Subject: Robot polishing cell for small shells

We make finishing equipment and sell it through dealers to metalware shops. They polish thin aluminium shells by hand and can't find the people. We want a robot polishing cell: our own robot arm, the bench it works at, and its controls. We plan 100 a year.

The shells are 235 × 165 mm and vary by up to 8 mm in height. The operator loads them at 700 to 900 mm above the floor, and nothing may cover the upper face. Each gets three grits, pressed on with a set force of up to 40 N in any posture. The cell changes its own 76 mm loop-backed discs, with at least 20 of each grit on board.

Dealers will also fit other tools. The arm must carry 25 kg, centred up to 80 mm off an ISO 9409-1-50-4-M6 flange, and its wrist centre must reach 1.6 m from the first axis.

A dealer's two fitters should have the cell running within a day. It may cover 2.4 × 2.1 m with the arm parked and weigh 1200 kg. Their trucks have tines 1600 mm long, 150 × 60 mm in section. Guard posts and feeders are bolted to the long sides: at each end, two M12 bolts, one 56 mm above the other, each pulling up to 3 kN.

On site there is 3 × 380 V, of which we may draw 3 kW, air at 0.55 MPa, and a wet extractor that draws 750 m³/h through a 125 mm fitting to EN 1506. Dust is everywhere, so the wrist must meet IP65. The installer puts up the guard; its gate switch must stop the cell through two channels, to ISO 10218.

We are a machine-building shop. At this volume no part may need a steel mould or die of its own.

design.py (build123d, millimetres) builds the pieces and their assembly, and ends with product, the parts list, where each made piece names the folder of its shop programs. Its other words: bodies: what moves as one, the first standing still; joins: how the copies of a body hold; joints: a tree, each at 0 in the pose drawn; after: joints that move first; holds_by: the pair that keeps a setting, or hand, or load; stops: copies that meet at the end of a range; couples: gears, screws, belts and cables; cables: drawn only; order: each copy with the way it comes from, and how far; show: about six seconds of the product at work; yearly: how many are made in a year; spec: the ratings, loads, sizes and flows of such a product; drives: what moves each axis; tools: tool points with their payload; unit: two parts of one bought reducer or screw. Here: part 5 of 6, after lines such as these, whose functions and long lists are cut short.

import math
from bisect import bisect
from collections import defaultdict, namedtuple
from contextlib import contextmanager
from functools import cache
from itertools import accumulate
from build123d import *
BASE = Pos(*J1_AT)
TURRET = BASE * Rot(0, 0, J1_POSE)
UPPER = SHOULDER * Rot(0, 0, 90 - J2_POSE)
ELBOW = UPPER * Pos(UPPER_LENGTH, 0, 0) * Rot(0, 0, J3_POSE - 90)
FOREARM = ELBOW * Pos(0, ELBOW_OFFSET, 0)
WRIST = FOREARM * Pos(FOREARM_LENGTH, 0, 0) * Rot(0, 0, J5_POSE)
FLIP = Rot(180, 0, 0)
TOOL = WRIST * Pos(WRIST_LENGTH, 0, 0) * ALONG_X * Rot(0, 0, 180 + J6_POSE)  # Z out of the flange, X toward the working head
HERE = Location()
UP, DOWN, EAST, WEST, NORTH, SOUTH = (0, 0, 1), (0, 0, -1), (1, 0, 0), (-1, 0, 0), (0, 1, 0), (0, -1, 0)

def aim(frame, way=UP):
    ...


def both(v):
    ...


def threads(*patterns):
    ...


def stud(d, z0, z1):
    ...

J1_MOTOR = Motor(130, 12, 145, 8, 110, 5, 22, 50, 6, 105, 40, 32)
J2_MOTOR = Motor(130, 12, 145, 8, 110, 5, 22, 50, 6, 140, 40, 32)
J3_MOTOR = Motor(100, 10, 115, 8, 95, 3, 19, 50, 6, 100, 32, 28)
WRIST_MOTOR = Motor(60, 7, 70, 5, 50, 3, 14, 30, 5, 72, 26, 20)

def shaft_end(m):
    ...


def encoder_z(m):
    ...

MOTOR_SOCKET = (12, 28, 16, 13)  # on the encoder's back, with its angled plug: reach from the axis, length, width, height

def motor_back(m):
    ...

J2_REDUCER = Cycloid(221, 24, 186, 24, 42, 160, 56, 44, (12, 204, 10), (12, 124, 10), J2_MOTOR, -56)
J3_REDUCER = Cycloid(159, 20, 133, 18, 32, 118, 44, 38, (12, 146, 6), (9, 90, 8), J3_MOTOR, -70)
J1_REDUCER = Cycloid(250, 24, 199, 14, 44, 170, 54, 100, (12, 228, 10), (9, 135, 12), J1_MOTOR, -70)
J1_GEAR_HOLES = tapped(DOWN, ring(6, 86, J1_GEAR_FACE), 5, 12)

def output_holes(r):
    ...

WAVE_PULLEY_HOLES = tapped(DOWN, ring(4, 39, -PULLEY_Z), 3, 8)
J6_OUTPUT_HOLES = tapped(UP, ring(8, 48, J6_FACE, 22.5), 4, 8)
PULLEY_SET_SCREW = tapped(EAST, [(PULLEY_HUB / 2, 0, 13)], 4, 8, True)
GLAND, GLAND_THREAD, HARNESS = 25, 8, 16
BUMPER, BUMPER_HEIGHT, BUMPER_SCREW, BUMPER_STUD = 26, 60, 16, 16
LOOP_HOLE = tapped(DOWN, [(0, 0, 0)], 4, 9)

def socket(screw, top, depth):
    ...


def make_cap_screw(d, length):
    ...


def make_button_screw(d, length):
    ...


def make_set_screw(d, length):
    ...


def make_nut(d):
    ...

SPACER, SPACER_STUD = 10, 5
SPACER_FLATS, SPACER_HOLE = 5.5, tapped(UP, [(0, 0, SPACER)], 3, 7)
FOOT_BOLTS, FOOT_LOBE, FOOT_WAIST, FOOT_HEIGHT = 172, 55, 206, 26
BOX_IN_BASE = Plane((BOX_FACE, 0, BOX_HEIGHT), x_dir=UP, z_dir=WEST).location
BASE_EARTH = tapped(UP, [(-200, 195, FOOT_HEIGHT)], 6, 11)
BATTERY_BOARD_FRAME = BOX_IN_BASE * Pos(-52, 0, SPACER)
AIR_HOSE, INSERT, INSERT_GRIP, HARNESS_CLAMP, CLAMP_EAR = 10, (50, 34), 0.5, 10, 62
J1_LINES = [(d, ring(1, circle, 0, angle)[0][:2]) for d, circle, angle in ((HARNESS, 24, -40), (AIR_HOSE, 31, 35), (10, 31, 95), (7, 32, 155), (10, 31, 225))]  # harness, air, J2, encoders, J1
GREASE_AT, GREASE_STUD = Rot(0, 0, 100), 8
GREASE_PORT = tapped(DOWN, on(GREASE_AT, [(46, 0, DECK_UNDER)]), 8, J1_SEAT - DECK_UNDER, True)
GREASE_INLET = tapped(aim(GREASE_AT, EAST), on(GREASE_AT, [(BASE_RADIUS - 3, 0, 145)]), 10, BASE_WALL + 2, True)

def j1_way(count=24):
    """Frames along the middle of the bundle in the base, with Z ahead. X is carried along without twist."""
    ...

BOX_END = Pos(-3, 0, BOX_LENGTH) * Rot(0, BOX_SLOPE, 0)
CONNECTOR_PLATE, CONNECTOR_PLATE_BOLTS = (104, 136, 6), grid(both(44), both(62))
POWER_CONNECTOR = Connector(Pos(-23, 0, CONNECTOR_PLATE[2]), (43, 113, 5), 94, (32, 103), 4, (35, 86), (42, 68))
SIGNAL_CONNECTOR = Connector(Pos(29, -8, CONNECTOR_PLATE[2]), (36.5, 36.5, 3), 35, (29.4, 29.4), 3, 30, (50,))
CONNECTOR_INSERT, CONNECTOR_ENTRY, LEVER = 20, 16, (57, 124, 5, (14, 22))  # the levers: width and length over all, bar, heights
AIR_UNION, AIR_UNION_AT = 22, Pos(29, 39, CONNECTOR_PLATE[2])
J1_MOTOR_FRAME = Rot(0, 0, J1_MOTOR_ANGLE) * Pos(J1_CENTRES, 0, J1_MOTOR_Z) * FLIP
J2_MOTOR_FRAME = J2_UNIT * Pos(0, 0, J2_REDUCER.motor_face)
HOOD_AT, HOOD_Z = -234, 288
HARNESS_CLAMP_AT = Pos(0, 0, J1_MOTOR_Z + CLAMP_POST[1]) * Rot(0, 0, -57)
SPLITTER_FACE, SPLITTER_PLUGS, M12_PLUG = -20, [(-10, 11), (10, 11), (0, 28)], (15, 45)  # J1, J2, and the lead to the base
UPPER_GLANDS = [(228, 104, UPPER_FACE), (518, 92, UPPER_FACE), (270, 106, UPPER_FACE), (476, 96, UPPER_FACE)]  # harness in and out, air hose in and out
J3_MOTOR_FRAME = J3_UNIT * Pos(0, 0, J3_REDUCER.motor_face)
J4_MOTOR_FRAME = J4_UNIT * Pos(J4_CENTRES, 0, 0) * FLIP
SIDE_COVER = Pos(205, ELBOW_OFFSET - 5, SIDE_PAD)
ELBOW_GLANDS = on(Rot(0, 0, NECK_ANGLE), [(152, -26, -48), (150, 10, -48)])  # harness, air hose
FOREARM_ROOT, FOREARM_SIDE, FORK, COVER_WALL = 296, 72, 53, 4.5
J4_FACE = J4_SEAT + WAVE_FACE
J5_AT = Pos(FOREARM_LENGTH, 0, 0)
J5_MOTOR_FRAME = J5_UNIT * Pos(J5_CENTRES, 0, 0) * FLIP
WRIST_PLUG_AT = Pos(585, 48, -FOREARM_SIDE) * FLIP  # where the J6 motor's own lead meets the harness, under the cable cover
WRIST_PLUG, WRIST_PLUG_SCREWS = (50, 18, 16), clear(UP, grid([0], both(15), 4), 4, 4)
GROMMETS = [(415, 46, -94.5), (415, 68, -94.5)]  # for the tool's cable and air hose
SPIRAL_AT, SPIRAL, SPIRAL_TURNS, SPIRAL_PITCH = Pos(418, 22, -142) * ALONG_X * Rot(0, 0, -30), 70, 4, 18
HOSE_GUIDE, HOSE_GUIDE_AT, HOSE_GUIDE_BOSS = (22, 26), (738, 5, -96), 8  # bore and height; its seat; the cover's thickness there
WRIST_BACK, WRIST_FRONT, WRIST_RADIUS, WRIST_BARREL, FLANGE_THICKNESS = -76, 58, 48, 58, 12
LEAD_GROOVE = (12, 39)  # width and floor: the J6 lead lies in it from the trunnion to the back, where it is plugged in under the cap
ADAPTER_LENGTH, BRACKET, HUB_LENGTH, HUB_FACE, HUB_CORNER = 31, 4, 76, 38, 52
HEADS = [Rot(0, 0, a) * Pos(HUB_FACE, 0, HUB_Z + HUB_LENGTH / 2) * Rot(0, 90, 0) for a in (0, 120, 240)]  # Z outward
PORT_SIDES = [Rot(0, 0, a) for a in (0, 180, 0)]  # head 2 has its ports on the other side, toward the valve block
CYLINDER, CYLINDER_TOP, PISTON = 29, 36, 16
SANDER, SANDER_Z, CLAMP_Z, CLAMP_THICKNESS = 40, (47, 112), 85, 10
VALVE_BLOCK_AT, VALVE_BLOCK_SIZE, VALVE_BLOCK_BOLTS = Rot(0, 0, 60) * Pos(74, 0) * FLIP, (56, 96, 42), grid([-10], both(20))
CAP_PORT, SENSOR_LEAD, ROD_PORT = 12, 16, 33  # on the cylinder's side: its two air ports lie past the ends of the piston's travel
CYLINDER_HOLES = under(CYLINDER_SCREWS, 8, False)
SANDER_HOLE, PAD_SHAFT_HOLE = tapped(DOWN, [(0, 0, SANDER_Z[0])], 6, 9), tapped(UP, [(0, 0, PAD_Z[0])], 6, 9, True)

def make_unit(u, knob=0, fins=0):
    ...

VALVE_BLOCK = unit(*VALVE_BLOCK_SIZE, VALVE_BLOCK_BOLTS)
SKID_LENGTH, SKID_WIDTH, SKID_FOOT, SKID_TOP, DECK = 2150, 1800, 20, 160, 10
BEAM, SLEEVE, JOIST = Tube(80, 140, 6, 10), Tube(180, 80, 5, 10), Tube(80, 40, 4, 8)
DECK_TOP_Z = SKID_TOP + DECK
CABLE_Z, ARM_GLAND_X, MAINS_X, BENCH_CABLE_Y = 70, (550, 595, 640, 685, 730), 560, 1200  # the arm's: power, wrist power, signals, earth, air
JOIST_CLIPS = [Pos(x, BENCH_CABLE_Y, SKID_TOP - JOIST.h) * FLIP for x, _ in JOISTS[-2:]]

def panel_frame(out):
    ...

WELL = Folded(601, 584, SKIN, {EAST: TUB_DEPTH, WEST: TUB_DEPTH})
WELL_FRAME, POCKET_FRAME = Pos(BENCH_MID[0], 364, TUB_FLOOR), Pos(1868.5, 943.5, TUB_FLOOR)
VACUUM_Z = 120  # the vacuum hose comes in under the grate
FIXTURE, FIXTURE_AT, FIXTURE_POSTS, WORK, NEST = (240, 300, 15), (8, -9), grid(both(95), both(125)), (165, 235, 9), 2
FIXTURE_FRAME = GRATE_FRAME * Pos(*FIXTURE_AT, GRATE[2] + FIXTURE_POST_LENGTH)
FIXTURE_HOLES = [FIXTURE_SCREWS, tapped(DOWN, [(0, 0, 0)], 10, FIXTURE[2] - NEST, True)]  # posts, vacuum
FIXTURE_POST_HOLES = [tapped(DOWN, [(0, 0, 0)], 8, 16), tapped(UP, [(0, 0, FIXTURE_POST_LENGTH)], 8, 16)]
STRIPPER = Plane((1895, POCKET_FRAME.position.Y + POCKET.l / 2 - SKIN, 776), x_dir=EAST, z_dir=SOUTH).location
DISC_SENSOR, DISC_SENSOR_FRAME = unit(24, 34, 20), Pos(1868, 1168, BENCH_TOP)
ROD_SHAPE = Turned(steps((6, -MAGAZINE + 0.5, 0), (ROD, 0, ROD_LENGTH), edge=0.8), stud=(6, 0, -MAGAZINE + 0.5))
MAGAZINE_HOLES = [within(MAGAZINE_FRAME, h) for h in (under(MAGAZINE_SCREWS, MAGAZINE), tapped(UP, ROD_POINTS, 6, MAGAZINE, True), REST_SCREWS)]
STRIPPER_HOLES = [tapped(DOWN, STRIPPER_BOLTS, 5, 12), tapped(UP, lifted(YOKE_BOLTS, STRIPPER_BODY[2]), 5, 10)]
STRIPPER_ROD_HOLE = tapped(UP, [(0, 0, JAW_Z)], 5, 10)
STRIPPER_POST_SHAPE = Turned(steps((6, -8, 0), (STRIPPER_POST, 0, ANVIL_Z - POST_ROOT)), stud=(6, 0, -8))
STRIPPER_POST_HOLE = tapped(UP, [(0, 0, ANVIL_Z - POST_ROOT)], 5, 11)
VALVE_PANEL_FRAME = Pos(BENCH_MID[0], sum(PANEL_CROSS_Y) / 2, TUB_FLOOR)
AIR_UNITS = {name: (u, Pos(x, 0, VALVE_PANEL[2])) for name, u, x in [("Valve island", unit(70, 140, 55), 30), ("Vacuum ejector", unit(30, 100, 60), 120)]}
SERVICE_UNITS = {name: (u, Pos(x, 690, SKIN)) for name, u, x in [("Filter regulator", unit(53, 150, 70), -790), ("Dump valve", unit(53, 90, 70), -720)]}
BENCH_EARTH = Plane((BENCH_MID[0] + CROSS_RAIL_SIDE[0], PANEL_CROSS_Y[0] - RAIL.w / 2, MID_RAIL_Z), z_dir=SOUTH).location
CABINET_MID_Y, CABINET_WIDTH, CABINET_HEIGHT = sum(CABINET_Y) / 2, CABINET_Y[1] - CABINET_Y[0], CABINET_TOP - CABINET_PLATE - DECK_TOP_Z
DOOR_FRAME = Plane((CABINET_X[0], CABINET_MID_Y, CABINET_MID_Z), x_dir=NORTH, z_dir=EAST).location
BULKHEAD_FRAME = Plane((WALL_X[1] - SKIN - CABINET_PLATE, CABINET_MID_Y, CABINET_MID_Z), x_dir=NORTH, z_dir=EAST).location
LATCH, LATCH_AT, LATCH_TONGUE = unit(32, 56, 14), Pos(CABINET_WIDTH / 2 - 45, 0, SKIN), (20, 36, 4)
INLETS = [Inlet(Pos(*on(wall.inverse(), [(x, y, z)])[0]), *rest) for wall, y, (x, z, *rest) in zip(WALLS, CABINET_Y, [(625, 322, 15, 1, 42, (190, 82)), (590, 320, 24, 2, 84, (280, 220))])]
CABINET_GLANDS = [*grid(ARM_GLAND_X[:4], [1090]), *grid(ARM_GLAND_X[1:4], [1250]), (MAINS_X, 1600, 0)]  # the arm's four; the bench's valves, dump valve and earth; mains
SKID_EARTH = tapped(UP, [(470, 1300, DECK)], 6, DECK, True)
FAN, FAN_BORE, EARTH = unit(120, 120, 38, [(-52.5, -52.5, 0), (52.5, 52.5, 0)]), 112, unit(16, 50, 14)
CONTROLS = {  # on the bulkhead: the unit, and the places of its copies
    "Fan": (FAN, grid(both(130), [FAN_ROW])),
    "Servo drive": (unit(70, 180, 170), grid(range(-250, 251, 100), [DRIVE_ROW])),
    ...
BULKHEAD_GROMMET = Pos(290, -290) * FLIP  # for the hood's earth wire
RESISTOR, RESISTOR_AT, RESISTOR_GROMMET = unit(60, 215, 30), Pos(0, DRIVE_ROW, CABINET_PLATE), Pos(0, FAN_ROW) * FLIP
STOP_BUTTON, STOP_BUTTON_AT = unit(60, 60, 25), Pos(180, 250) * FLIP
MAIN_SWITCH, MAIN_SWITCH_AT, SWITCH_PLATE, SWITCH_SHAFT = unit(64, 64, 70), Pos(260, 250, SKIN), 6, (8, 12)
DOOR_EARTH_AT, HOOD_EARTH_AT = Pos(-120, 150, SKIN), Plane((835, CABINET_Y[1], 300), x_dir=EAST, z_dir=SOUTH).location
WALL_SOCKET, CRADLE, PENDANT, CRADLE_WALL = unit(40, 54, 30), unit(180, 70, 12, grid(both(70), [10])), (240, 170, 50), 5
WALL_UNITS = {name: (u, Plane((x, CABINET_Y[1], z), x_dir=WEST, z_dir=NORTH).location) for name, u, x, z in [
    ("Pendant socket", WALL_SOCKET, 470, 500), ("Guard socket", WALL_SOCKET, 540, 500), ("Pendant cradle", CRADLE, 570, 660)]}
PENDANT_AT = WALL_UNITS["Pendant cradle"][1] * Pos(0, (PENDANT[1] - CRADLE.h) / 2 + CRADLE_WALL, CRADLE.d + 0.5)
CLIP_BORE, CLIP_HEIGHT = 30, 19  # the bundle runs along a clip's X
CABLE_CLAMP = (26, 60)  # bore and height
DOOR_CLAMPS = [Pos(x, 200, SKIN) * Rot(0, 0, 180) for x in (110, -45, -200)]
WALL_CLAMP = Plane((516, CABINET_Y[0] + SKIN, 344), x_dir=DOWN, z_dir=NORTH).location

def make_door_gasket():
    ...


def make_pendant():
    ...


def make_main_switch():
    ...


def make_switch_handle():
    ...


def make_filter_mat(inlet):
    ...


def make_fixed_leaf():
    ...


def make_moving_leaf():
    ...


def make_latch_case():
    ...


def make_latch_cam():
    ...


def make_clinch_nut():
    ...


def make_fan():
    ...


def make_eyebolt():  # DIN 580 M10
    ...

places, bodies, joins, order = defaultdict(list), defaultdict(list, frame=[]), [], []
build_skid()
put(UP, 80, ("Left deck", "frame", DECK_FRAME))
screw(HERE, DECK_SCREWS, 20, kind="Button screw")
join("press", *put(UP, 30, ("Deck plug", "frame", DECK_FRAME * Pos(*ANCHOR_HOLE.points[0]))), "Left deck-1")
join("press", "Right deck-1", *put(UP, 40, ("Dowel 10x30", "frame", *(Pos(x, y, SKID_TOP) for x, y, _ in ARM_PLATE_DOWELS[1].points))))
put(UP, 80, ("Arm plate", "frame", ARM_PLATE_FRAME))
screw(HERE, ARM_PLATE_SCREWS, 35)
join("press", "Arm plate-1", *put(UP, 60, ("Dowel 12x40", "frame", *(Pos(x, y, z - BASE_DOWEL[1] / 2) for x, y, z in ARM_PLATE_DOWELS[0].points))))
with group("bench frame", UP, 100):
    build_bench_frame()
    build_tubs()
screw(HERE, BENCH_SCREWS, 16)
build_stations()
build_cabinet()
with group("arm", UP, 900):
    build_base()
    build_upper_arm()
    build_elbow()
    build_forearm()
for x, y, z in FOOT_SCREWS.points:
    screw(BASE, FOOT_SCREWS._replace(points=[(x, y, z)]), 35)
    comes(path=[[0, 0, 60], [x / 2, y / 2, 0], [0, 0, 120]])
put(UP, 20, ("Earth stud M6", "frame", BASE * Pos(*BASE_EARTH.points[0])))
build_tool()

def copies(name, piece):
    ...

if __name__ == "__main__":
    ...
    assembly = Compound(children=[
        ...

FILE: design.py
        *copies("Teach pendant", make_pendant()),  # Teach pendant
        *copies("Fan", make_fan()),  # Fan
        *copies("Emergency stop", make_unit(STOP_BUTTON, knob=40)),  # Emergency stop
        *copies("Main switch", make_main_switch()),  # Main switch
        *copies("Switch handle", make_switch_handle()),  # Switch handle
        *copies("Fixed leaf", make_fixed_leaf()),  # Fixed leaf
        *copies("Moving leaf", make_moving_leaf()),  # Moving leaf
        *copies("Latch case", make_latch_case()),  # Latch case
        *copies("Latch cam", make_latch_cam()),  # Latch cam
        *copies("Door gasket", make_door_gasket()),  # Door gasket
        *copies("Small filter mat", make_filter_mat(INLETS[0])),  # Small filter mat
        *copies("Large filter mat", make_filter_mat(INLETS[1])),  # Large filter mat
        *copies("Clinch nut M4", make_clinch_nut()),  # Clinch nut M4
        *copies("Eyebolt", make_eyebolt()),  # Eyebolt
        *copies("Nut M5", make_nut(5)),  # Nut M5
        *copies("Nut M10", make_nut(10)),  # Nut M10
        *copies("Button screw M4x8", make_button_screw(4, 8)),  # Button screw M4x8
        *copies("Button screw M4x10", make_button_screw(4, 10)),  # Button screw M4x10
        *copies("Button screw M5x12", make_button_screw(5, 12)),  # Button screw M5x12
        *copies("Button screw M6x20", make_button_screw(6, 20)),  # Button screw M6x20
        *copies("Screw M3x6", make_cap_screw(3, 6)),  # Screw M3x6
        *copies("Screw M3x8", make_cap_screw(3, 8)),  # Screw M3x8
        *copies("Screw M3x16", make_cap_screw(3, 16)),  # Screw M3x16
        *copies("Screw M4x8", make_cap_screw(4, 8)),  # Screw M4x8
        *copies("Screw M4x10", make_cap_screw(4, 10)),  # Screw M4x10
        *copies("Screw M4x12", make_cap_screw(4, 12)),  # Screw M4x12
        *copies("Screw M4x14", make_cap_screw(4, 14)),  # Screw M4x14
        *copies("Screw M4x16", make_cap_screw(4, 16)),  # Screw M4x16
        *copies("Screw M4x20", make_cap_screw(4, 20)),  # Screw M4x20
        *copies("Screw M4x25", make_cap_screw(4, 25)),  # Screw M4x25
        *copies("Screw M4x45", make_cap_screw(4, 45)),  # Screw M4x45
        *copies("Screw M5x8", make_cap_screw(5, 8)),  # Screw M5x8
        *copies("Screw M5x12", make_cap_screw(5, 12)),  # Screw M5x12
        *copies("Screw M5x16", make_cap_screw(5, 16)),  # Screw M5x16
        *copies("Screw M5x20", make_cap_screw(5, 20)),  # Screw M5x20
        *copies("Screw M5x25", make_cap_screw(5, 25)),  # Screw M5x25
        *copies("Screw M6x16", make_cap_screw(6, 16)),  # Screw M6x16
        *copies("Screw M6x30", make_cap_screw(6, 30)),  # Screw M6x30
        *copies("Screw M6x40", make_cap_screw(6, 40)),  # Screw M6x40
        *copies("Screw M6x60", make_cap_screw(6, 60)),  # Screw M6x60
        *copies("Screw M8x12", make_cap_screw(8, 12)),  # Screw M8x12
        *copies("Screw M8x16", make_cap_screw(8, 16)),  # Screw M8x16
        *copies("Screw M8x20", make_cap_screw(8, 20)),  # Screw M8x20
        *copies("Screw M8x25", make_cap_screw(8, 25)),  # Screw M8x25
        *copies("Screw M8x30", make_cap_screw(8, 30)),  # Screw M8x30
        *copies("Screw M8x35", make_cap_screw(8, 35)),  # Screw M8x35
        *copies("Screw M10x40", make_cap_screw(10, 40)),  # Screw M10x40
        *copies("Screw M10x45", make_cap_screw(10, 45)),  # Screw M10x45
        *copies("Screw M12x35", make_cap_screw(12, 35)),  # Screw M12x35
        *copies("Screw M16x35", make_cap_screw(16, 35)),  # Screw M16x35
        *copies("Set screw M4x6", make_set_screw(4, 6)),  # Set screw M4x6
        *copies("Set screw M5x6", make_set_screw(5, 6)),  # Set screw M5x6
        *copies("Set screw M10x10", make_set_screw(10, 10)),  # Set screw M10x10
    ])


# ---------------------------------------------------------------- product
def spot(frame, *point):
    return [round(v, 4) for v in (frame * Pos(*point)).position]


def hinge(name, parent, child, frame, limits=None, pose=0):
    joint = {"name": name, "type": "hinge", "on": parent, "moves": child, "at": spot(frame, 0, 0, 0), "axis": list(aim(frame))}
    return joint | {"range": [v - pose for v in limits]} if limits else joint


def slide(name, parent, child, frame, limits):
    return hinge(name, parent, child, frame, limits) | {"type": "slide"}


def made(name, material, finish, **more):
    return {name: {"folder": name.lower().replace(" ", "_"), "material": material, "finish": finish, **more}}


def bought(what, finish, material, grams, tapped_holes=(), **more):
    return {"bought": what, "finish": finish, "material": material, "grams": grams, **({"threads": threads(*tapped_holes)} if tapped_holes else {}), **more}


def servo(size, m, rating, grams):
    """The four parts of a servo motor; its mass is shared out among them."""
    what = f"AC servo motor {rating}, {m.frame} frame, with 24 V brake and 23-bit absolute encoder"
    return {f"{size} motor {part}": bought(what, finish, material, round(share * grams), holes) for part, finish, material, share, holes in [
        ("stator", BLACK, "steel", 0.56, ()), ("rotor", "steel", "steel", 0.25, [shaft_end(m)]), ("brake", BLACK, "steel", 0.16, ()), ("encoder", BLACK, "aluminium", 0.03, ())]}


def straight(a, b):
    """Two points of a cable that runs straight between them, as in a gland or tube."""
    return [(*p, *(v - u for u, v in zip(a, b))) for p in (a, b)]


def lead(d, finish, *legs):
    """A cable through (body, frame, points) legs. A point may give its heading too; else that is of the arc through it and its neighbours."""
    way = [(link, Vector(spot(frame, *p[:3])), Vector(aim(frame, p[3:])) if p[3:] else None) for link, frame, points in legs for p in points]
    chords = [b[1] - a[1] for a, b in zip(way, way[1:])]
    headings = [chords[0], *(a / a.length ** 2 + b / b.length ** 2 for a, b in zip(chords, chords[1:])), chords[-1]]
    return {"d": d, "finish": finish, "through": [[link, list(p), list((heading if given is None else given).normalized())] for (link, p, given), heading in zip(way, headings)]}


RED, BLACK, DARK, PALE, BLUE = "#d4041f paint", "#262626 paint", "#38393b paint", "#e2e2e6 paint", "#5870bd paint"
CABLE, HOSE, EARTH_WIRE = "black rubber", "black plastic", "green and yellow plastic"

S235, DC01, IRON, A356, AL, C45, STAINLESS = "mild steel S235", "steel DC01", "ductile iron", "aluminium A356", "aluminium 6061-T6", "steel C45", "stainless steel 304"
J1_RV, J2_RV, J3_RV = "hollow cycloidal reducer RV-100C 36.75:1", "cycloidal reducer RV-125N 121:1", "cycloidal reducer RV-42N 121:1"
WAVE_25, WAVE_20 = "hollow strain wave reducer size 25, 50:1, with crossed roller bearing", "strain wave reducer size 20, 50:1, with crossed roller bearing"
FLOAT_UNIT, SANDER_UNIT = "double-acting low-friction air cylinder 16 x 10 with 0 to 10 V position sensor", "vane air motor with random-orbit spindle and free pad bearing, 9000 rpm, 5 mm orbit, 0.55 MPa"
PAD_UNIT, STRIPPER_UNIT = "hook-faced backing pad 76 mm, M6, with abrasive disc", "compact air cylinder 32 x 10"
HINGE_UNIT, LATCH_UNIT = "screw-on hinge 38 x 54", "quarter-turn latch with a ramped cam and a detent spring, for a square key"

pieces = {
    **made("Front beam", S235, DARK),
    **made("Rear beam", S235, DARK),
    **made("End beam", S235, DARK),
    **made("Middle beam", S235, DARK),
    **made("Fork beam", S235, DARK),
    **made("Fork sleeve", S235, DARK),
    **made("Joist", S235, DARK),
    **made("Skid foot", S235, DARK),
    **made("Lifting block", S235, DARK),
    **made("Coupling lug", S235, DARK),
    **made("Left deck", S235, DARK),
    **made("Right deck", S235, DARK),
    **made("Cabinet deck", S235, DARK),
    **made("Arm plate", S235, DARK),
    **made("Post foot", S235, PALE),
    **made("Bench post", S235, PALE),
    **made("Top rail", S235, PALE),
    **made("Mid rail", S235, PALE),
    **made("Cross rail", S235, PALE),
    **made("Well tub", DC01, PALE),
    **made("Well front", DC01, PALE),
    **made("Well back", DC01, PALE),
    **made("Pocket tub", DC01, PALE),
    **made("Pocket side", DC01, PALE),
    **made("Side panel", DC01, PALE),
    **made("End panel", DC01, PALE),
    **made("Service panel", DC01, PALE),
    **made("Rear panel", DC01, PALE),
    **made("Well top", DC01, PALE),
    **made("Store top", DC01, PALE),
    **made("Duct", S235, PALE),
    **made("Valve panel", DC01, PALE),
    **made("Ledge", STAINLESS, "stainless steel"),
    **made("Grate", STAINLESS, "stainless steel"),
    **made("Fixture post", AL, "aluminium", threads=threads(*FIXTURE_POST_HOLES)),
    **made("Fixture plate", AL, BLUE, threads=threads(*FIXTURE_HOLES)),
    **made("Magazine plate", AL, "aluminium", threads=threads(*MAGAZINE_HOLES)),
    **made("Magazine rod", "stainless steel 303", "stainless steel", threads=stud(*ROD_SHAPE.stud)),
    **made("Round seat", "acetal (POM)", "black plastic"),
    **made("Oblong seat", "acetal (POM)", "black plastic"),
    **made("Round holder", "PA12", BLUE),
    **made("Oblong holder", "PA12", BLUE),
    **made("Rest plate", AL, "#55524c paint"),
    **made("Stripper jaw", STAINLESS, "stainless steel"),
    **made("Stripper anvil", "stainless steel 420", "stainless steel"),
    **made("Stripper post", "stainless steel 303", "stainless steel", threads=threads(STRIPPER_POST_HOLE) + stud(*STRIPPER_POST_SHAPE.stud)),
    **made("Stripper yoke", STAINLESS, "stainless steel"),
    **made("Cabinet floor", DC01, PALE),
    **made("Bulkhead", DC01, PALE),
    **made("Cabinet hinge wall", DC01, PALE),
    **made("Cabinet latch wall", DC01, PALE),
    **made("Cabinet lintel", DC01, PALE),
    **made("Cabinet roof", DC01, PALE),
    **made("Cabinet hood", DC01, PALE),
    **made("Cabinet door", DC01, PALE),
    **made("Base", IRON, RED),
    **made("J1 cable tube", C45, "steel"),
    **made("J1 liner", "acetal (POM)", "white plastic"),
    **made("Connector box", A356, RED),
    **made("Connector plate", AL, RED),
    **made("Battery board", "FR4", "green"),
    **made("Turret", IRON, RED),
    **made("Turret hood", "PA12", RED),
    **made("Harness clamp", AL, "aluminium"),
    **made("J1 wheel", "alloy steel 42CrMo4", "steel"),
    **made("J1 pinion", "alloy steel 42CrMo4", "steel"),
    **made("Upper arm", IRON, RED),
    **made("Elbow", A356, RED),
    **made("Elbow side cover", A356, RED),
    **made("Belt cover", "PA12", RED),
    **made("Valve board", "FR4", "green"),
    **made("Motor plate", AL, "aluminium"),
    **made("J4 hub", "aluminium 7075-T6", "aluminium"),
    **made("Forearm shaft", "aluminium 7075-T6", RED),
    **made("J4 cable tube", "acetal (POM)", "white plastic"),
    **made("Forearm", A356, RED),
    **made("Forearm belt cover", A356, RED),
    **made("Forearm cable cover", A356, RED),
    **made("Trunnion", C45, "steel"),
    **made("Wrist body", A356, RED),
    **made("Wrist cap", AL, RED),
    **made("J6 motor plate", AL, RED),
    **made("Tool flange", C45, "blackened steel"),
    **made("Tool adapter", AL, BLACK),
    **made("Valve bracket", AL, BLACK),
    **made("Tool hub", AL, BLACK),
    **made("Float housing", AL, BLACK),
    **made("Sander clamp", AL, "aluminium"),
    **servo("J1", J1_MOTOR, "2 kW 6.4 N m, 3000 rpm rated and 5000 at most", 9500),
    **servo("J2", J2_MOTOR, "3.6 kW 11.5 N m, 3000 rpm rated and 5000 at most", 13000),
    **servo("J3", J3_MOTOR, "1.5 kW 4.8 N m, 3000 rpm rated and 5000 at most", 5600),
    **(wrist_servo := servo("Wrist", WRIST_MOTOR, "400 W 1.3 N m, 3000 rpm rated and 6000 at most", 1600)),
    "Wrist motor socket": bought(wrist_servo["Wrist motor stator"]["bought"], "black plastic", "PA6", 12),
    "Wrist plug": bought("keyed motor and encoder connector pair with a mounting foot, 400 V 9 A", "black plastic", "PA6", 25),
    "J1 reducer case": bought(J1_RV, "steel", "steel", 8000),
    "J1 reducer carrier": bought(J1_RV, "steel", "steel", 9500, [output_holes(J1_REDUCER)]),
    "J1 reducer centre gear": bought(J1_RV, "steel", "steel", 2000, [J1_GEAR_HOLES]),
    "J2 reducer case": bought(J2_RV, RED, "steel", 5000),
    "J2 reducer output": bought(J2_RV, RED, "steel", 8900, [output_holes(J2_REDUCER)]),
    "J2 reducer input gear": bought(J2_RV, "steel", "steel", 750),
    "J3 reducer case": bought(J3_RV, RED, "steel", 2200),
    "J3 reducer output": bought(J3_RV, RED, "steel", 4100, [output_holes(J3_REDUCER)]),
    "J3 reducer input gear": bought(J3_RV, "steel", "steel", 650),
    "J1 O-ring": bought("O-ring 194 x 3", "black rubber", "rubber NBR", 5),
    "J2 O-ring": bought("O-ring 181 x 3", "black rubber", "rubber NBR", 5),
    "J3 O-ring": bought("O-ring 128 x 3", "black rubber", "rubber NBR", 4),
    "J1 output O-ring": bought("O-ring 106 x 3", "black rubber", "rubber NBR", 3),
    "J2 output O-ring": bought("O-ring 50 x 3", "black rubber", "rubber NBR", 1.5),
    "J3 output O-ring": bought("O-ring 44 x 3", "black rubber", "rubber NBR", 1.3),
    "J6 output O-ring": bought("O-ring 33 x 2", "black rubber", "rubber NBR", 0.4),
    "J1 tube O-ring": bought("O-ring 60 x 2", "black rubber", "rubber NBR", 0.8),
    "Wave unit case": bought(WAVE_25, "steel", "steel", 520),
    "Wave unit output": bought(WAVE_25, "steel", "steel", 620),
    "Wave generator": bought(WAVE_25, "steel", "steel", 300, [WAVE_PULLEY_HOLES]),
    "J6 unit case": bought(WAVE_20, RED, "steel", 450),
    "J6 unit output": bought(WAVE_20, "steel", "steel", 430, [J6_OUTPUT_HOLES]),
    "J6 wave generator": bought(WAVE_20, "steel", "steel", 100),
    "Small pulley": bought("timing pulley HTD 5M, 24 teeth, bore 14", "aluminium", "aluminium", 55, [PULLEY_SET_SCREW]),
    "Large pulley": bought("timing pulley HTD 5M, 36 teeth, bore 29, with a 48 H7 pilot", "aluminium", "aluminium", 79),
    "J4 belt": bought("toothed belt HTD 365-5M-12", "black rubber", "rubber CR", 17),
    "J5 belt": bought("toothed belt HTD 755-5M-12", "black rubber", "rubber CR", 34),
    "Nose bearing inner ring": bought("ball bearing 61816-2RS C3 80 x 100 x 10", "steel", "steel", 60),
    "Nose bearing outer ring": bought("ball bearing 61816-2RS C3 80 x 100 x 10", "steel", "steel", 90),
    "Wrist bearing inner ring": bought("ball bearing 61807-2RS C3 35 x 47 x 7", "steel", "steel", 12),
    "Wrist bearing outer ring": bought("ball bearing 61807-2RS C3 35 x 47 x 7", "steel", "steel", 17),
    "J1 lip seal": bought("shaft seal 60 x 75 x 8", "black rubber", "rubber NBR", 18),
    "J4 lip seal": bought("shaft seal 80 x 100 x 10", "black rubber", "rubber NBR", 38),
    "Window seal": bought("closed-cell foam tape 3 x 3, self-adhesive", "black rubber", "foam", 0.5),
    "Cable gland": bought("split cable gland M25 x 1.5", "black plastic", "PA6", 18, threads=stud(GLAND, 0, -GLAND_THREAD)),
    "Grommet": bought("sleeve grommet 14 x 8", "black rubber", "rubber CR", 2),
    "Port plug": bought("blind grommet for a 28 mm hole", "black rubber", "rubber CR", 4),
    "Deck plug": bought("blanking plug for a 36 mm hole", "black rubber", "rubber CR", 18),
    **{f"Earth stud M{d}": bought(f"earth stud M{d} with nuts, ring lug and toothed lock washers", "brass", "brass", grams, threads=stud(d, 0, -1.5 * d)) for d, grams in ((4, 4), (6, 13))},
    "Cable bush": bought("slit snap bush for a 27 mm bore, 34 long", "black plastic", "PA6", 5),
    "Bumper": bought("stop pin 26 x 60, M16 class 10.9, with urethane sleeve", RED, "steel", 220, threads=stud(BUMPER_SCREW, 0, -BUMPER_STUD)),
    "Power socket": bought("rectangular connector size 16B, 40 poles and earth, 500 V 16 A, keyed, with two levers and its hood of two side entries", "#8a8d90 paint", "aluminium", 520),
    "Encoder socket": bought("screened bayonet connector MIL-DTL-26482 20-41, 41 poles, keyed, with its angled plug", "#8a8d90 paint", "aluminium", 130),
    "Air coupling": bought("push-in bulkhead elbow M22, for 10 mm hose at both ends", "zinc steel", "brass", 70, threads=stud(AIR_UNION, 0, -CONNECTOR_PLATE[2])),
    "Board spacer": bought("hexagon spacer M3 x 10, male and female", "brass", "brass", 2, threads=stud(3, 0, -SPACER_STUD) + threads(SPACER_HOLE)),
    "Clamp post": bought("spacer sleeve 8.4 x 16 x 8", "zinc steel", "steel", 9),
    "Cable insert": bought("slit strain-relief insert 50 x 34, for lines of 16, 10, 10, 10 and 7 mm", "black rubber", "rubber NBR", 60),
    "Grease fitting": bought("push-in grease fitting M8, for 6 mm tube", "brass", "brass", 9, threads=stud(GREASE_PORT.d, 0, -GREASE_STUD)),
    "Grease nipple": bought("bulkhead grease nipple M10 with cap, for 6 mm tube", "zinc steel", "steel", 18, threads=stud(GREASE_INLET.d, 0, -GREASE_STUD)),
    "Hose guide": bought("smooth guide eye 22 mm, two-part, on a post with M4", "black plastic", "PA6", 9, [LOOP_HOLE]),
    "Cable clamp": bought("cushioned cable clamp 26 mm, two-part, on a 60 mm post with M4", "black plastic", "PA6", 18, [LOOP_HOLE]),
    "Edge guard": bought("edge guard profile for 2 mm sheet, self-adhesive, 400 long", "black rubber", "rubber EPDM", 24),
    "Cable clip": bought("self-adhesive cable clip for a 30 mm bundle", "black plastic", "PA6", 6),
    "Float cylinder": bought(FLOAT_UNIT, "aluminium", "aluminium", 55, [CYLINDER_HOLES]),
    "Float piston": bought(FLOAT_UNIT, "steel", "steel", 15, threads=stud(6, SANDER_Z[0], SANDER_Z[0] + 8)),
    "Sander": bought(SANDER_UNIT, "#77736c paint", "aluminium", 330, [SANDER_HOLE]),
    "Sander spindle": bought(SANDER_UNIT, "steel", "steel", 160),
    "Pad shaft": bought(SANDER_UNIT, "steel", "steel", 10, [PAD_SHAFT_HOLE]),
    "Backing pad": bought(PAD_UNIT, "black plastic", "PA6", 45, threads=stud(6, 0, -7)),
    "Abrasive disc": bought(PAD_UNIT, "#70777b paint", "card", 3),
    "Guide bush": bought("long linear ball bushing LM5LUU 5 x 10 x 28, sealed", "steel", "steel", 10),
    "Guide rod": bought("hardened and ground shaft 5 h6 x 50", "steel", "hardened shaft steel", 8),
    "Dowel 6x14": {"bought": "ISO2338 6x14"},
    "Dowel 10x30": {"bought": "ISO2338 10x30"},
    "Dowel 12x40": {"bought": "ISO2338 12x40"},
    "Tool valve block": bought("valve block 24 V, 96 x 56 x 42: three 14 mm sander valves of 500 Nl/min, three 10 mm float valves, a 16 mm proportional regulator with a 0 to 10 V input and a relieving regulator set to 0.08 MPa; three sensor sockets, swivel inlets", BLACK, "aluminium", 550, [VALVE_BLOCK.holes]),
    "Stripper cylinder": bought(STRIPPER_UNIT, "#4a494e paint", "aluminium", 420, STRIPPER_HOLES),
    "Stripper piston": bought(STRIPPER_UNIT, "steel", "steel", 80, [STRIPPER_ROD_HOLE]),
    "Encoder splitter": bought("encoder cable splitter, three keyed M12 sockets with their plugs", "black plastic", "PA6", 110),
    "Disc sensor": bought("photoelectric sensor 24 V", "aluminium", "zinc", 45, [DISC_SENSOR.holes]),
    "Disc stack": bought("24 abrasive discs 76 mm, loop side up", BLUE, "card", 72, prop=True),
    "Workpiece": bought("shell to be polished, 235 x 165", "#d9cfbf paint", "aluminium", 250, prop=True),
    "Vacuum seal": bought("closed-cell foam tape 5 x 3, self-adhesive", "black rubber", "foam", 2),
    "Vacuum fitting": bought("push-in fitting M10 for 8 mm hose, with sealing ring", "brass", "brass", 14, threads=stud(10, 0, -10)),
    "Waste bin": bought("plastic bin 8 l", "grey plastic", "PP", 360),
    "Filter regulator": bought("filter regulator G3/8, 0.55 MPa, with pressure switch", "aluminium", "aluminium", 550, [SERVICE_UNITS["Filter regulator"][0].holes]),
    "Dump valve": bought("lockable dump valve G3/8, 24 V, two channels with feedback, vents when off", "aluminium", "aluminium", 400, [SERVICE_UNITS["Dump valve"][0].holes]),
    "Valve island": bought("valve island 24 V, four 5/2 valves", "aluminium", "aluminium", 700, [AIR_UNITS["Valve island"][0].holes]),
    "Vacuum ejector": bought("vacuum ejector", "black plastic", "PA6", 200, [AIR_UNITS["Vacuum ejector"][0].holes]),
    "Servo drive": bought("servo drive 380 V, 30 A peak, with safe torque off, brake output, DC link terminals and braking chopper", "#30343a plastic", "PC-ABS", 2400, [CONTROLS["Servo drive"][0].holes]),
    "Braking resistor": bought("braking resistor 33 ohm 300 W in an aluminium case, with thermal switch", "aluminium", "aluminium", 700, [RESISTOR.holes]),
    "Controller": bought("robot controller 24 V 60 W with I/O and EtherCAT", "aluminium", "aluminium", 3500, [CONTROLS["Controller"][0].holes]),
    "Power supply": bought("power supply 380 V to 24 V 10 A, fused", "aluminium", "aluminium", 1000, [CONTROLS["Power supply"][0].holes]),
    "Safety module": bought("two-channel safety controller 24 V, PL e, with feedback inputs and delayed outputs", "yellow plastic", "PA6", 350, [CONTROLS["Safety module"][0].holes]),
    "Earth terminal": bought("brass earth terminal with stud, ring lug and toothed lock washers", "brass", "brass", 90, [EARTH.holes]),
    "Contactor": bought("contactor 380 V 25 A, coil 24 V, with mirror contact", "grey plastic", "PA6", 550, [CONTROLS["Contactor"][0].holes]),
    "Control breaker": bought("circuit breaker, 3 poles, 380 V 2 A", "grey plastic", "PA6", 330, [CONTROLS["Control breaker"][0].holes]),
    "Earth bar": bought("brass earth bar, 14 ways, with toothed lock washers", "brass", "brass", 380, [CONTROLS["Earth bar"][0].holes]),
    "Mains terminal": bought("covered terminal block, 4 ways, 500 V 10 mm2", "grey plastic", "PA6", 140, [CONTROLS["Mains terminal"][0].holes]),
    "Pendant socket": bought("keyed panel socket, 19 poles, with its plug", "zinc steel", "zinc", 150, [WALL_SOCKET.holes]),
    "Guard socket": bought("keyed panel socket, 12 poles, with its plug", "zinc steel", "zinc", 150, [WALL_SOCKET.holes]),
    "Pendant cradle": bought("wall cradle for a teach pendant", "black plastic", "PA6", 250, [CRADLE.holes]),
    "Teach pendant": bought("teach pendant with emergency stop, enabling switch, mode key and 10 m lead", "#30343a plastic", "PC-ABS", 1200),
    "Fan": bought("fan 120 mm, 24 V 6 W", "black plastic", "PBT-GF30", 260, [FAN.holes]),
    "Emergency stop": bought("emergency stop switch, two channels", "red plastic", "PA6", 120, [STOP_BUTTON.holes]),
    "Main switch": bought("main switch with circuit breaker, 380 V 16 A, for door mounting, with covered terminals", "black plastic", "PA6", 300, [MAIN_SWITCH.holes]),
    "Switch handle": bought("lockable handle for a door-mounted switch, with its plate and shaft", "red plastic", "PA6", 50),
    "Fixed leaf": bought(HINGE_UNIT, "zinc steel", "zinc", 45),
    "Moving leaf": bought(HINGE_UNIT, "zinc steel", "zinc", 25),
    "Latch case": bought(LATCH_UNIT, "zinc steel", "zinc", 70, [LATCH.holes]),
    "Latch cam": bought(LATCH_UNIT, "zinc steel", "steel", 35),
    "Door gasket": bought("soft EPDM sponge lip seal 15 x 21, self-adhesive", "#d8c0a4 plastic", "foam", 90),
    "Small filter mat": bought("filter mat G3, 190 x 82 x 10, with a self-adhesive rim", "#8f93a8 plastic", "foam", 6),
    "Large filter mat": bought("filter mat G3, 280 x 220 x 10, with a self-adhesive rim", "#8f93a8 plastic", "foam", 22),
    "Clinch nut M4": {"bought": "CLINCH M4"},
    "Eyebolt": bought("eyebolt DIN 580 M10", "zinc steel", "steel", 90, threads=stud(10, 0, -17)),
    "Nut M5": {"bought": "ISO4032 M5"},
    "Nut M10": {"bought": "ISO4032 M10"},
    **{name: {"bought": f"{standard} {name.split()[-1]}"} for name in places for kind, standard in (("Screw", "ISO4762"), ("Button screw", "ISO7380"), ("Set screw", "ISO4026")) if name.startswith(kind + " M")},
}


def power_socket(m):
    return (0, -m.frame / 2 - 12, 18 - m.stack)


def arm_cables():
    plate, cover = BASE * BOX_IN_BASE * BOX_END, ELBOW * SIDE_COVER

    def from_socket(k):
        """From the inside of the power connector, the signal connector or the air union."""
        return "frame", plate * (POWER_CONNECTOR.at, SIGNAL_CONNECTOR.at, AIR_UNION_AT)[k], [(0, 0, -CONNECTOR_INSERT, *DOWN)]

    def through_j1(k):
        """Line k through the base's insert, round the loose turn, up the tube, and through the turret's insert."""
        (x, y), top = J1_LINES[k][1], HARNESS_CLAMP_AT.position.Z
        return [("frame", BASE * j1_way()[0], [(x, y, -INSERT[1], *UP)]), *(("frame", BASE * at, [(x, y, 0, *UP)]) for at in j1_way()), ("turret", TURRET, straight((x, y, top), (x, y, top + INSERT[1])))]

    def through_the_arm(glands, z):
        (x0, y0, _), (x1, y1, _) = glands
        return "upper arm", UPPER, [*straight((x0, y0, 76), (x0, y0, 122)), *straight((x0 + z - 122, y0, z), (x1 - z + 122, y1, z)), *straight((x1, y1, 122), (x1, y1, 76))]

    def into_the_elbow(k, *more):
        x, y, z = ELBOW_GLANDS[k]
        return "elbow", ELBOW, [*straight((x, y, z - 24), (x, y, z + 14)), *more]

    def down_the_neck(z):
        return "elbow", ELBOW, [(198, 196, 46), (188, 158, z + 22), (147, 141, z + 2), (103, 162, z, -10, 1, 0)]

    def through_j4(x, y, z):
        """Round the J4 pulley at z, and through the hollow shaft, where it lies at x, y."""
        return [("elbow", FOREARM, [(79, x - 23, (z + 2 * y) / 3, 0, 70, y - z), *straight((102, x, y), (J4_FACE + 24, x, y))]), ("forearm", FOREARM, [(FOREARM_ROOT + 10, x, y)])]

    def to_the_tool(k):
        """Out through grommet k of the cable cover, round the spiral, through the eye on the fork, and in a bow to the valve block."""
        (x, y, z), side, r = GROMMETS[k], 2 * k - 1, SPIRAL / 2
        turns = [(-math.pi * n / 3, SPIRAL_PITCH * (n / 6 + k / 2)) for n in range(6 * SPIRAL_TURNS + 2)]
        spiral = [(r * math.cos(t), r * math.sin(t), s, math.sin(t), -math.cos(t), SPIRAL_PITCH / SPIRAL / math.pi) for t, s in turns]
        guide = [(-180, 28, 62 + 9 * k), *((dx, 4.5 * side, HOSE_GUIDE[1], *EAST) for dx in both(10)), (80, 28 + 5 * side, 78 + 4 * side)]
        inlet = [(VALVE_BLOCK.w / 2 + 78, -18 + 10 * side, 40), (VALVE_BLOCK.w / 2, -12 + 10 * side, VALVE_BLOCK.d / 2, *WEST)]
        return [("forearm", FOREARM, [(x - 35, y - 18, -16), *straight((x, y, z + 24), (x, y, z - 8))]), ("forearm", FOREARM * SPIRAL_AT, spiral),
                ("forearm", FOREARM * Pos(*HOSE_GUIDE_AT) * FLIP, guide), ("flange", TOOL * Pos(0, 0, ADAPTER_LENGTH) * VALVE_BLOCK_AT, inlet)]

    def to_encoder(link, frame, m, *side):
        return link, frame, [(*(k * m.frame * v for v in side), encoder_z(m)) for k in (0.75, 0.4)]

    def to_socket(link, frame, *side):
        return link, frame, [(*((MOTOR_SOCKET[0] + out) * v for v in side), motor_back(WRIST_MOTOR) - MOTOR_SOCKET[3] / 2) for out in (33, 0)]

    def from_the_splitter(k):
        x, z = SPLITTER_PLUGS[k]
        return straight((x, SPLITTER_FACE + M12_PLUG[1], z), (x, 80, z))

    def coil():
        """Two and a quarter loose turns round the trunnion, under the cable cover: they open and close as J5 turns, so the J6 lead is bent and not twisted."""
        turns = [(53 - 16 * k / 18, math.radians(90 - 45 * k), -77 - 5 * k / 18) for k in range(19)]
        return "forearm", FOREARM * J5_AT, [*((r * math.cos(t), r * math.sin(t), z) for r, t, z in turns), (20, -33, -88, -10, -4, 0), (-11, -17, -86, -2, 10, 1), (1, 8, -63, 5, 0, 11)]

    j1, j2, j3, j4, j5 = TURRET * J1_MOTOR_FRAME, TURRET * J2_MOTOR_FRAME, ELBOW * J3_MOTOR_FRAME, ELBOW * J4_MOTOR_FRAME, FOREARM * J5_MOTOR_FRAME
    hood, (_, y_1, z_1), (_, y_2, z_2), (_, y_3, z_3) = TURRET * Pos(HOOD_AT, 0, HOOD_Z), *map(power_socket, (J1_MOTOR, J2_MOTOR, J3_MOTOR))
    groove, plug = 4.5 - LEAD_GROOVE[1], WRIST_FRONT + motor_back(WRIST_MOTOR) - MOTOR_SOCKET[3] / 2
    # Breakouts of the harness: in the connector box, beside the J3 motor, and under the valve board; then the board's output, and the air hose's reducer
    start, fork, finish, output, reducer = ("frame", BASE * j1_way()[0], [(*J1_LINES[0][1], -INSERT[1] - 25, *UP)]), (*ELBOW_GLANDS[0][:2], -130), (14, 4, 3), (2, -8, 3), (*ELBOW_GLANDS[1][:2], ELBOW_GLANDS[1][2] + 14)
    return [
        lead(10, CABLE, from_socket(0), *through_j1(4), ("turret", TURRET, [(-34, -34, 428)]), ("turret", j1, [(-52, y_1 - 4, z_1), (-16, y_1, z_1, *EAST)])),
        lead(10, CABLE, from_socket(0), *through_j1(2), ("turret", TURRET, [(16, 44, 420), (76, 104, 430)]), ("turret", j2, [(-70, y_2, z_2), (-16, y_2, z_2)])),
        lead(7, CABLE, from_socket(1), *through_j1(3), ("turret", TURRET, [(-12, 36, 404), (-4, 100, 388), (-70, 150, 360), (-190, 125, 322)]), ("turret", hood, [(*p[:3], *SOUTH) for p in from_the_splitter(2)[::-1]])),
        lead(6, CABLE, ("turret", hood, [*from_the_splitter(0), (5, 115, 66), (45, 95, 170)]), to_encoder("turret", j1, J1_MOTOR, 1, 0)),
        lead(6, CABLE, ("turret", hood, from_the_splitter(1)), ("turret", TURRET, [(-180, 150, 314), (-40, 190, 360), (50, 204, 470)]), to_encoder("turret", j2, J2_MOTOR, -1, 0)),
        # Harness and air hose pass J1 with the other three, hang in a loop behind the upper arm for J2, and cross J3 on its axis, beyond the motor.
        lead(HARNESS, CABLE, start, *through_j1(0), ("turret", TURRET, [(-20, -14, 475), (-170, -18, 660)]), ("upper arm", UPPER, [(211, 369, -45), (243, 204, -45)]), through_the_arm(UPPER_GLANDS[:2], 184),
             ("upper arm", UPPER, [(545, 144, -20), (613, 144, -120)]), ("elbow", ELBOW, [(17, -25, -224), (57, 15, -222), (*fork, *UP)])),
        lead(AIR_HOSE, HOSE, from_socket(2), *through_j1(1), ("turret", TURRET, [(-20, 8, 475), (-176, 4, 670)]), ("upper arm", UPPER, [(230, 378, -50), (270, 209, -50)]), through_the_arm(UPPER_GLANDS[2:], 158),
             ("upper arm", UPPER, [(535, 160, 0), (625, 155, -110)]), ("elbow", ELBOW, [(20, 0, -240), (104, 70, -215)]), into_the_elbow(1)),
        lead(12, CABLE, ("elbow", ELBOW, [(*fork, *UP)]), into_the_elbow(0, (154, 111, 20), (186, 166, 34), (197, 185, 46)), ("elbow", cover, [finish])),
        *(lead(d, CABLE, from_socket(k), start) for k, d in ((0, 12), (1, 8))),
        *(lead(3, CABLE, from_socket(1), ("frame", BASE * BATTERY_BOARD_FRAME, [(x + 8, -y, 60), (x, -y, 7, *DOWN)])) for x, y in ((8, 24), (11, 13))),
        *(lead(4, CABLE, ("elbow", cover, [at, (side * 40, at[1], 4), (side * 57, at[1], 22), (side * 43, 9, 38), (side * 29, 9, SPACER + 10, *DOWN)])) for side, at in ((-1, finish), (1, output))),
        *(lead(3, CABLE, ("elbow", cover, [at, (side * 12, 24, 4.5), (side * 18, 46, 4.5), (side * 20, 63, 18), (side * 20, 56, 35), (side * 20, 44, SPACER + 10, *DOWN)])) for side, at in ((-1, finish), (1, output))),
        lead(10, CABLE, ("elbow", ELBOW, [fork, (128, -12, -122), (96, -58, -100)]), ("elbow", j3, straight((40, y_3, z_3), (16, y_3, z_3)))),
        lead(6, CABLE, ("elbow", ELBOW, [fork]), to_encoder("elbow", j3, J3_MOTOR, 1, 0)),
        lead(7, CABLE, ("elbow", ELBOW, [fork, (205, 110, -118)]), to_socket("elbow", j4, 0, 1)),
        lead(7, CABLE, ("elbow", cover, [finish]), down_the_neck(11), *through_j4(3, 7, 11), ("forearm", FOREARM, [(370, 35, -15)]), to_socket("forearm", j5, 1, 0)),
        lead(7, CABLE, ("elbow", cover, [finish]), down_the_neck(4), *through_j4(-6, 4, 4),
             ("forearm", FOREARM, [(370, 12, -30), (450, 40, -66), (520, 47, -81)]), ("forearm", FOREARM * WRIST_PLUG_AT, [(-WRIST_PLUG[0] / 2, 0, WRIST_PLUG[2] / 2, *EAST)])),
        lead(7, CABLE, ("forearm", FOREARM * WRIST_PLUG_AT, [(WRIST_PLUG[0] / 2, 0, WRIST_PLUG[2] / 2, *EAST)]), ("forearm", FOREARM, [(728, 46, -78)]), coil(),
             ("wrist", WRIST, [*straight((-15, 0, groove), (plug + 23, 0, groove)), (plug, 0, -MOTOR_SOCKET[0], *UP)])),
        lead(7, CABLE, ("elbow", cover, [output]), down_the_neck(-3), *through_j4(-5, -5, -3), *to_the_tool(0)),
        lead(8, HOSE, ("elbow", ELBOW, [(*reducer, *UP), (126, 122, -9, 7, 10, 0), (117, 160, -12, -2, 1, 0)]), *through_j4(4, -5, -11), *to_the_tool(1)),
        lead(6, HOSE, *(("frame", BASE * Plane(h.points[0], z_dir=h.way).location, [(0, 0, z, *way)]) for h, z, way in ((GREASE_INLET, -20, DOWN), (GREASE_PORT, 14, DOWN)))),  # J1's grease
    ]


def tool_hoses():
    """Each head's four lines have ports of their own: those of heads 1 and 2 on the valve block's front, those of head 3 on its end, from where they run round the adapter."""
    block_at, inlet, hoses = TOOL * Pos(0, 0, ADAPTER_LENGTH) * VALVE_BLOCK_AT, SANDER_Z[1] - 11, []
    for k, head in enumerate(HEADS):
        at = TOOL * head * PORT_SIDES[k]
        ends = [(f"head {k + 1}", at, [(0, 60, inlet - 22), (0, 34, inlet, *SOUTH)]), *(("flange", at, straight((0, 40, z), (0, CYLINDER / 2, z))) for z in (ROD_PORT, SENSOR_LEAD, CAP_PORT))]
        for n, (d, finish, end) in enumerate(zip((6, 4, 3, 4), (HOSE, HOSE, CABLE, HOSE), ends)):  # sander, the float cylinder's rod side, its position sensor, its cap side
            if k < 2:
                way = [("flange", block_at, [(19, (1 - 2 * k) * (39 - 11 * n), 0, *DOWN)])]
            else:
                z = 8 + 9 * n
                way = [("flange", block_at, [(-21, VALVE_BLOCK.h / 2, z, *NORTH)]),
                       ("flange", TOOL, [(80, -12, ADAPTER_LENGTH - z), (58 + 5 * n, -62 + 5 * n, ADAPTER_LENGTH - z + 4), ((24, -108, 56), (37, -101, 54), (49, -83, 49), (63, -70, 59))[n]])]
            hoses.append(lead(d, finish, *way, end))
    return hoses

def cell_cables():
    plate, aisle, low = BASE * BOX_IN_BASE * BOX_END, 520, SKID_TOP - JOIST.h - CLIP_HEIGHT
    mains_side, low_side = 31, -31  # the power supply's two plugs: 380 V and earth in, 24 V out

    def end(name, k=0, y=0, x=0):
        u, points = CONTROLS[name]
        return "frame", BULKHEAD_FRAME * Pos(*points[k]) * FLIP, [(x, -y, u.d + 10 * (u is not FAN), *UP)]

    def back(leg):
        return leg[0], leg[1], [(*p[:3], *(-v for v in p[3:])) for p in leg[2][::-1]]

    def via(*points):
        return "frame", HERE, points

    def jumper(d, a, b, finish=CABLE):
        """From one unit's front to another's, in a bow that stands out in front of both."""
        p, q = (Vector(spot(frame, *points[0][:3])) for _, frame, points in (a, b))
        middle = (p + q) / 2
        return lead(d, finish, a, via((min(p.X, q.X) - min((q - p).length / 2, 60), middle.Y, middle.Z)), back(b))

    def past_the_hinge(k, first=0):
        """Through the door's clamps from the first on, down a loop that has 100 mm to spare with the door wide open, and through the wall's clamp; k is the place in the bundle."""
        y, z, aside = ((-6, 3, 0), (6, 3, 12), (-4, -7, -10), (4, -7, -17))[k]
        through = [(x, y, CABLE_CLAMP[1] + z, *EAST) for x in both(7)]
        loop = [(444 + aside, 1030, 685), (452 + aside, 1090, 622), (472 + aside, 1190, 535), (500 + aside, 1090, 445)]
        return [*(("door", DOOR_FRAME * at, through) for at in DOOR_CLAMPS[first:]), via(*loop), ("frame", WALL_CLAMP, through)]

    def from_the_switch(k):
        """From its upper or lower terminals."""
        y = (1 - 2 * k) * MAIN_SWITCH.h / 4
        return [("door", DOOR_FRAME * MAIN_SWITCH_AT, [(0, y, MAIN_SWITCH.d + 10, *UP), (-45, y - 12, MAIN_SWITCH.d + 48, *WEST)]), *past_the_hinge(k)]

    def gland(k):
        return "frame", Pos(*CABINET_GLANDS[k]), straight((0, 0, 200), (0, 0, 135))

    def to_the_base(k):
        """Through the middle beam, up behind the arm plate clear of the cabinet's door, and west over the deck."""
        x, (y, z) = ARM_GLAND_X[k], ((800, 182), (818, 182), (800, 200), (832, 180), (816, 198))[k]
        return via(*straight((x, SKID_WIDTH / 2 + 65, CABLE_Z), (x, SKID_WIDTH / 2 - 65, CABLE_Z)), (x - 60, 772, CABLE_Z + 6 * k), (440, y - 12, z - 45), *straight((366, y, z), (320, y, z)))

    def into(at, y, z):
        """Over the arm plate into a side entry on the connector plate."""
        x = spot(plate * at, 0, y, z)[0]
        return via((x + 100, 795, 225), (x + 15, 735, 262)), ("frame", plate * at, straight((0, y + 40, z), (0, y, z)))

    def entry(c, k):
        return into(c.at, c.hood / 2 + CONNECTOR_ENTRY, c.entries[k])

    def trunk(k):
        """Where a cable to the arm gathers its cores, in front of the controller."""
        return via((aisle - 20 * (k % 2), CABINET_GLANDS[k][1] + 30 * k, 400, *DOWN))

    def to_the_bench(y, z):
        return via(*straight(*((at.position.X, BENCH_CABLE_Y + y, low + z) for at in JOIST_CLIPS)))

    def air(name, x, y, out):
        frame, (u, at) = (VALVE_PANEL_FRAME, AIR_UNITS[name]) if name in AIR_UNITS else (panel_frame(WEST), SERVICE_UNITS[name])
        return "frame", frame * at, [(x * u.w / 2, y * u.h / 2, 25), (x * (u.w / 2 + out), y * (u.h / 2 + out), 25)]

    def behind(name, x=0, y=0):
        return "frame", panel_frame(WEST) * SERVICE_UNITS[name][1], straight((x, y, 0), (x, y, -40))

    def socket(name, x=0):
        return "frame", WALL_UNITS[name][1], straight((x, 0, 0), (x, 0, -30))

    def earth(way, *legs, d=6):
        return lead(d, EARTH_WIRE, end("Earth bar", x=9 * way - 58), *legs)

    drives, stud = range(len(CONTROLS["Servo drive"][1])), 18
    return [
        # Mains
        lead(14, CABLE, via((MAINS_X, SKID_WIDTH + 220, 7, *SOUTH), *straight((MAINS_X, SKID_WIDTH + 25, CABLE_Z), (MAINS_X, SKID_WIDTH - BEAM.w - 25, CABLE_Z))), back(gland(7)), back(end("Mains terminal", y=-15))),
        lead(11, CABLE, *from_the_switch(0), via((540, 1120, 262), (560, 1400, 300)), back(end("Mains terminal", y=15))),
        lead(11, CABLE, *from_the_switch(1), via((505, 1110, 275), (490, 1380, 440)), back(end("Contactor", 0, 21))),
        jumper(11, end("Contactor", 0, -21), end("Contactor", 1, 21)),
        jumper(11, end("Contactor", 1, -21), end("Servo drive", 5, -68)),
        *(jumper(11, end("Servo drive", k + 1, -68, -12), end("Servo drive", k, -68, 12)) for k in drives[:-1]),
        *(jumper(8, end("Servo drive", k, 68, 16), end("Servo drive", k + 1, 68, -16)) for k in drives[:-1]),  # the DC link
        lead(7, CABLE, ("frame", BULKHEAD_FRAME * RESISTOR_AT, straight(*((0, RESISTOR.h / 2 + y, RESISTOR.d - 5) for y in (0, 23)))),
             ("frame", BULKHEAD_FRAME * RESISTOR_GROMMET, [*straight((0, 0, -4), (0, 0, 180)), (-25, 38, 226)]), back(end("Servo drive", 2, 78))),
        jumper(10, end("Contactor", 0, 21), end("Control breaker", y=-21)),
        jumper(6, end("Control breaker", y=21), end("Power supply", y=mains_side)),
        # Earth
        jumper(7, end("Mains terminal", y=-15, x=-12), end("Earth bar", x=58), EARTH_WIRE),
        earth(0, gland(3), to_the_base(3), via((270, 810, 215), (268, 740, 290)), ("frame", BASE, [(*BASE_EARTH.points[0][:2], FOOT_HEIGHT + stud, *DOWN)]), d=9),
        earth(1, via((688, 1262, 275)), gland(6), to_the_bench(5, -5), via((1500, 1230, 220), (1560, 1300, 440)), ("frame", BENCH_EARTH, [(0, 0, 12, *DOWN)]), d=9),
        earth(2, via((540, 1295, 280), (*SKID_EARTH.points[0][:2], DECK_TOP_Z + stud, *DOWN))),
        lead(6, EARTH_WIRE, ("door", DOOR_FRAME * DOOR_EARTH_AT, [(0, 0, EARTH.d + 10, *UP)]), *past_the_hinge(2, 2), via((545, 1100, 285), (600, 1230, 300)), back(end("Earth bar", x=-31))),
        *(earth(4 + k, via((aisle + 20, CABINET_MID_Y + 70 * k - 175, 400)), back(end("Servo drive", k, -68))) for k in drives),
        earth(10, via((610, 1340, 350)), back(end("Power supply", y=mains_side, x=14))),
        earth(11, via((670, 1480, 240)), ("frame", BULKHEAD_FRAME * BULKHEAD_GROMMET, straight((0, 0, 20), (0, 0, -15))), ("frame", HOOD_EARTH_AT, [(0, 0, EARTH.d + 10, *DOWN)])),
        # 24 V, and the stop circuit
        *(jumper(5, end("Power supply", y=low_side), end(name, y=y)) for name, y in (("Controller", -40), ("Safety module", -27), ("Servo drive", -22))),
        *(lead(4, CABLE, end("Power supply", y=low_side), via((aisle + 20, CABINET_MID_Y + 100 * k - 50, 640), (620, CABINET_MID_Y + 240 * k - 120, 810)), back(end("Fan", k))) for k in (0, 1)),
        lead(5, CABLE, ("door", DOOR_FRAME * STOP_BUTTON_AT, straight((0, 0, 0), (0, 0, -20))), *past_the_hinge(3), via((480, 1090, 300), (510, 1280, 480)), back(end("Safety module", y=27))),
        *(jumper(5, end("Safety module", y=-27), end("Contactor", k, -21, 12)) for k in (0, 1)),
        jumper(4, end("Safety module", y=27), end("Controller", y=40, x=70)),
        jumper(7, end("Safety module", y=27), end("Servo drive", 0, -22)),
        *(jumper(7, end("Servo drive", k, -22), end("Servo drive", k + 1, -22)) for k in drives[:-1]),
        *(lead(6, CABLE, socket(name, 4), via((520, 1450, 510)), back(end("Safety module", y=27))) for name in ("Pendant socket", "Guard socket")),
        lead(6, CABLE, socket("Pendant socket", -4), via((470, 1330, 490)), back(end("Controller", x=60))),
        lead(8, CABLE, ("frame", WALL_UNITS["Pendant socket"][1], [(0, 0, WALL_SOCKET.d + 20, *UP), (-40, -110, 110), (-150, -190, 80), (-270, -60, 50)]),
             ("frame", PENDANT_AT, [(-175, -70, PENDANT[2] / 2), (-PENDANT[0] / 2, -20, PENDANT[2] / 2, *EAST)])),
        lead(9, CABLE, end("Safety module", y=-27), via((590, 1300, 330)), gland(5), to_the_bench(-5, -5), via((1520, 1230, 200), (1590, 1320, 520), (1520, 1540, 690)), back(behind("Dump valve", 0, 9))),
        # Drives and arm
        jumper(5, end("Controller", y=40, x=-70), end("Servo drive", 0, 22, -12)),
        *(jumper(5, end("Servo drive", k, 22, 12), end("Servo drive", k + 1, 22, -12)) for k in drives[:-1]),
        *(lead(d, CABLE, end("Servo drive", k, y), via((aisle - 20, CABINET_GLANDS[g][1] + 50 * k, 590)), trunk(g)) for k in drives for d, y, g in ((9, 68, 0) if k < 3 else (7, 68, 1), (5, 22, 2))),
        *(lead(d, CABLE, a, via((aisle + 15, y, 470)), trunk(2)) for d, a, y in ((5, end("Controller", y=40, x=-20), 1125), (4, end("Power supply", y=low_side), 1220))),
        *(lead(d, CABLE, trunk(k), gland(k), to_the_base(k), *entry(c, n)) for k, (d, c, n) in enumerate(((16, POWER_CONNECTOR, 0), (14, POWER_CONNECTOR, 1), (14, SIGNAL_CONNECTOR, 0)))),
        # Bench
        lead(10, CABLE, end("Controller", y=-40, x=60), via((545, 1215, 360)), gland(4), to_the_bench(6, 5), via((1560, 1240, 200), (1700, 1330, 490)), back(air("Valve island", 0, -1, 40))),
        lead(4, CABLE, ("frame", DISC_SENSOR_FRAME, [(0, 0, 0), (0, 0, -40)]), via((1760, 1340, 560)), back(air("Valve island", 0, -1, 30))),
        lead(4, CABLE, behind("Filter regulator"), via((1600, 1700, 630)), back(air("Valve island", 0, 1, 40))),
        # Air
        lead(12, HOSE, via((1308, SKID_WIDTH + 220, 6, *SOUTH), (1308, SKID_WIDTH + 70, 200), (1308, SKID_WIDTH + 40, 600)), back(air("Filter regulator", -1, 0, 40))),
        lead(12, HOSE, air("Filter regulator", 1, 0, 5), back(air("Dump valve", -1, 0, 5))),
        lead(10, HOSE, behind("Dump valve", -7, -3), via((1520, 1600, 650)), back(air("Valve island", -1, 0, 50))),
        lead(8, HOSE, air("Valve island", 1, 0, 5), back(air("Vacuum ejector", -1, 0, 5))),
        lead(AIR_HOSE, HOSE, behind("Dump valve", 7, -3), via((1510, 1540, 675), (1600, 1310, 500), (1530, 1215, 190)), back(to_the_bench(-6, 5)), via((ARM_GLAND_X[4], 1110, 85)), to_the_base(4), *into(AIR_UNION_AT, 24, 13)),
        *(lead(6, HOSE, air("Valve island", 0, -1, 60), ("frame", STRIPPER, [(x - 30, -80, -130), (x, 0, -40), (x, 0, 0)])) for x in both(4)),
        lead(8, HOSE, air("Vacuum ejector", 0, -1, 60), ("frame", WELL_FRAME, [(20, 800, VACUUM_Z), *straight((0, WELL.l / 2 + 40, VACUUM_Z), (0, 50, VACUUM_Z)), (*FIXTURE_AT, VACUUM_Z + 50, *UP)]), ("frame", FIXTURE_FRAME, [(0, 0, -20, *UP)])),
    ]


def taught(seconds, *angles, **others):
    others |= {name.replace("spindle", "pad"): -v for name, v in others.items() if name.startswith("spindle")}  # the work holds the pad back while it orbits
    return {"move": {f"J{k}": a for k, a in enumerate(angles, 1)} | {name.replace("_", " "): v for name, v in others.items()}, "seconds": seconds}


product = {
    "name": "Robotic polishing cell",
    "yearly": 100,
    "pieces": pieces,
    "bodies": dict(bodies),
    "joins": joins,
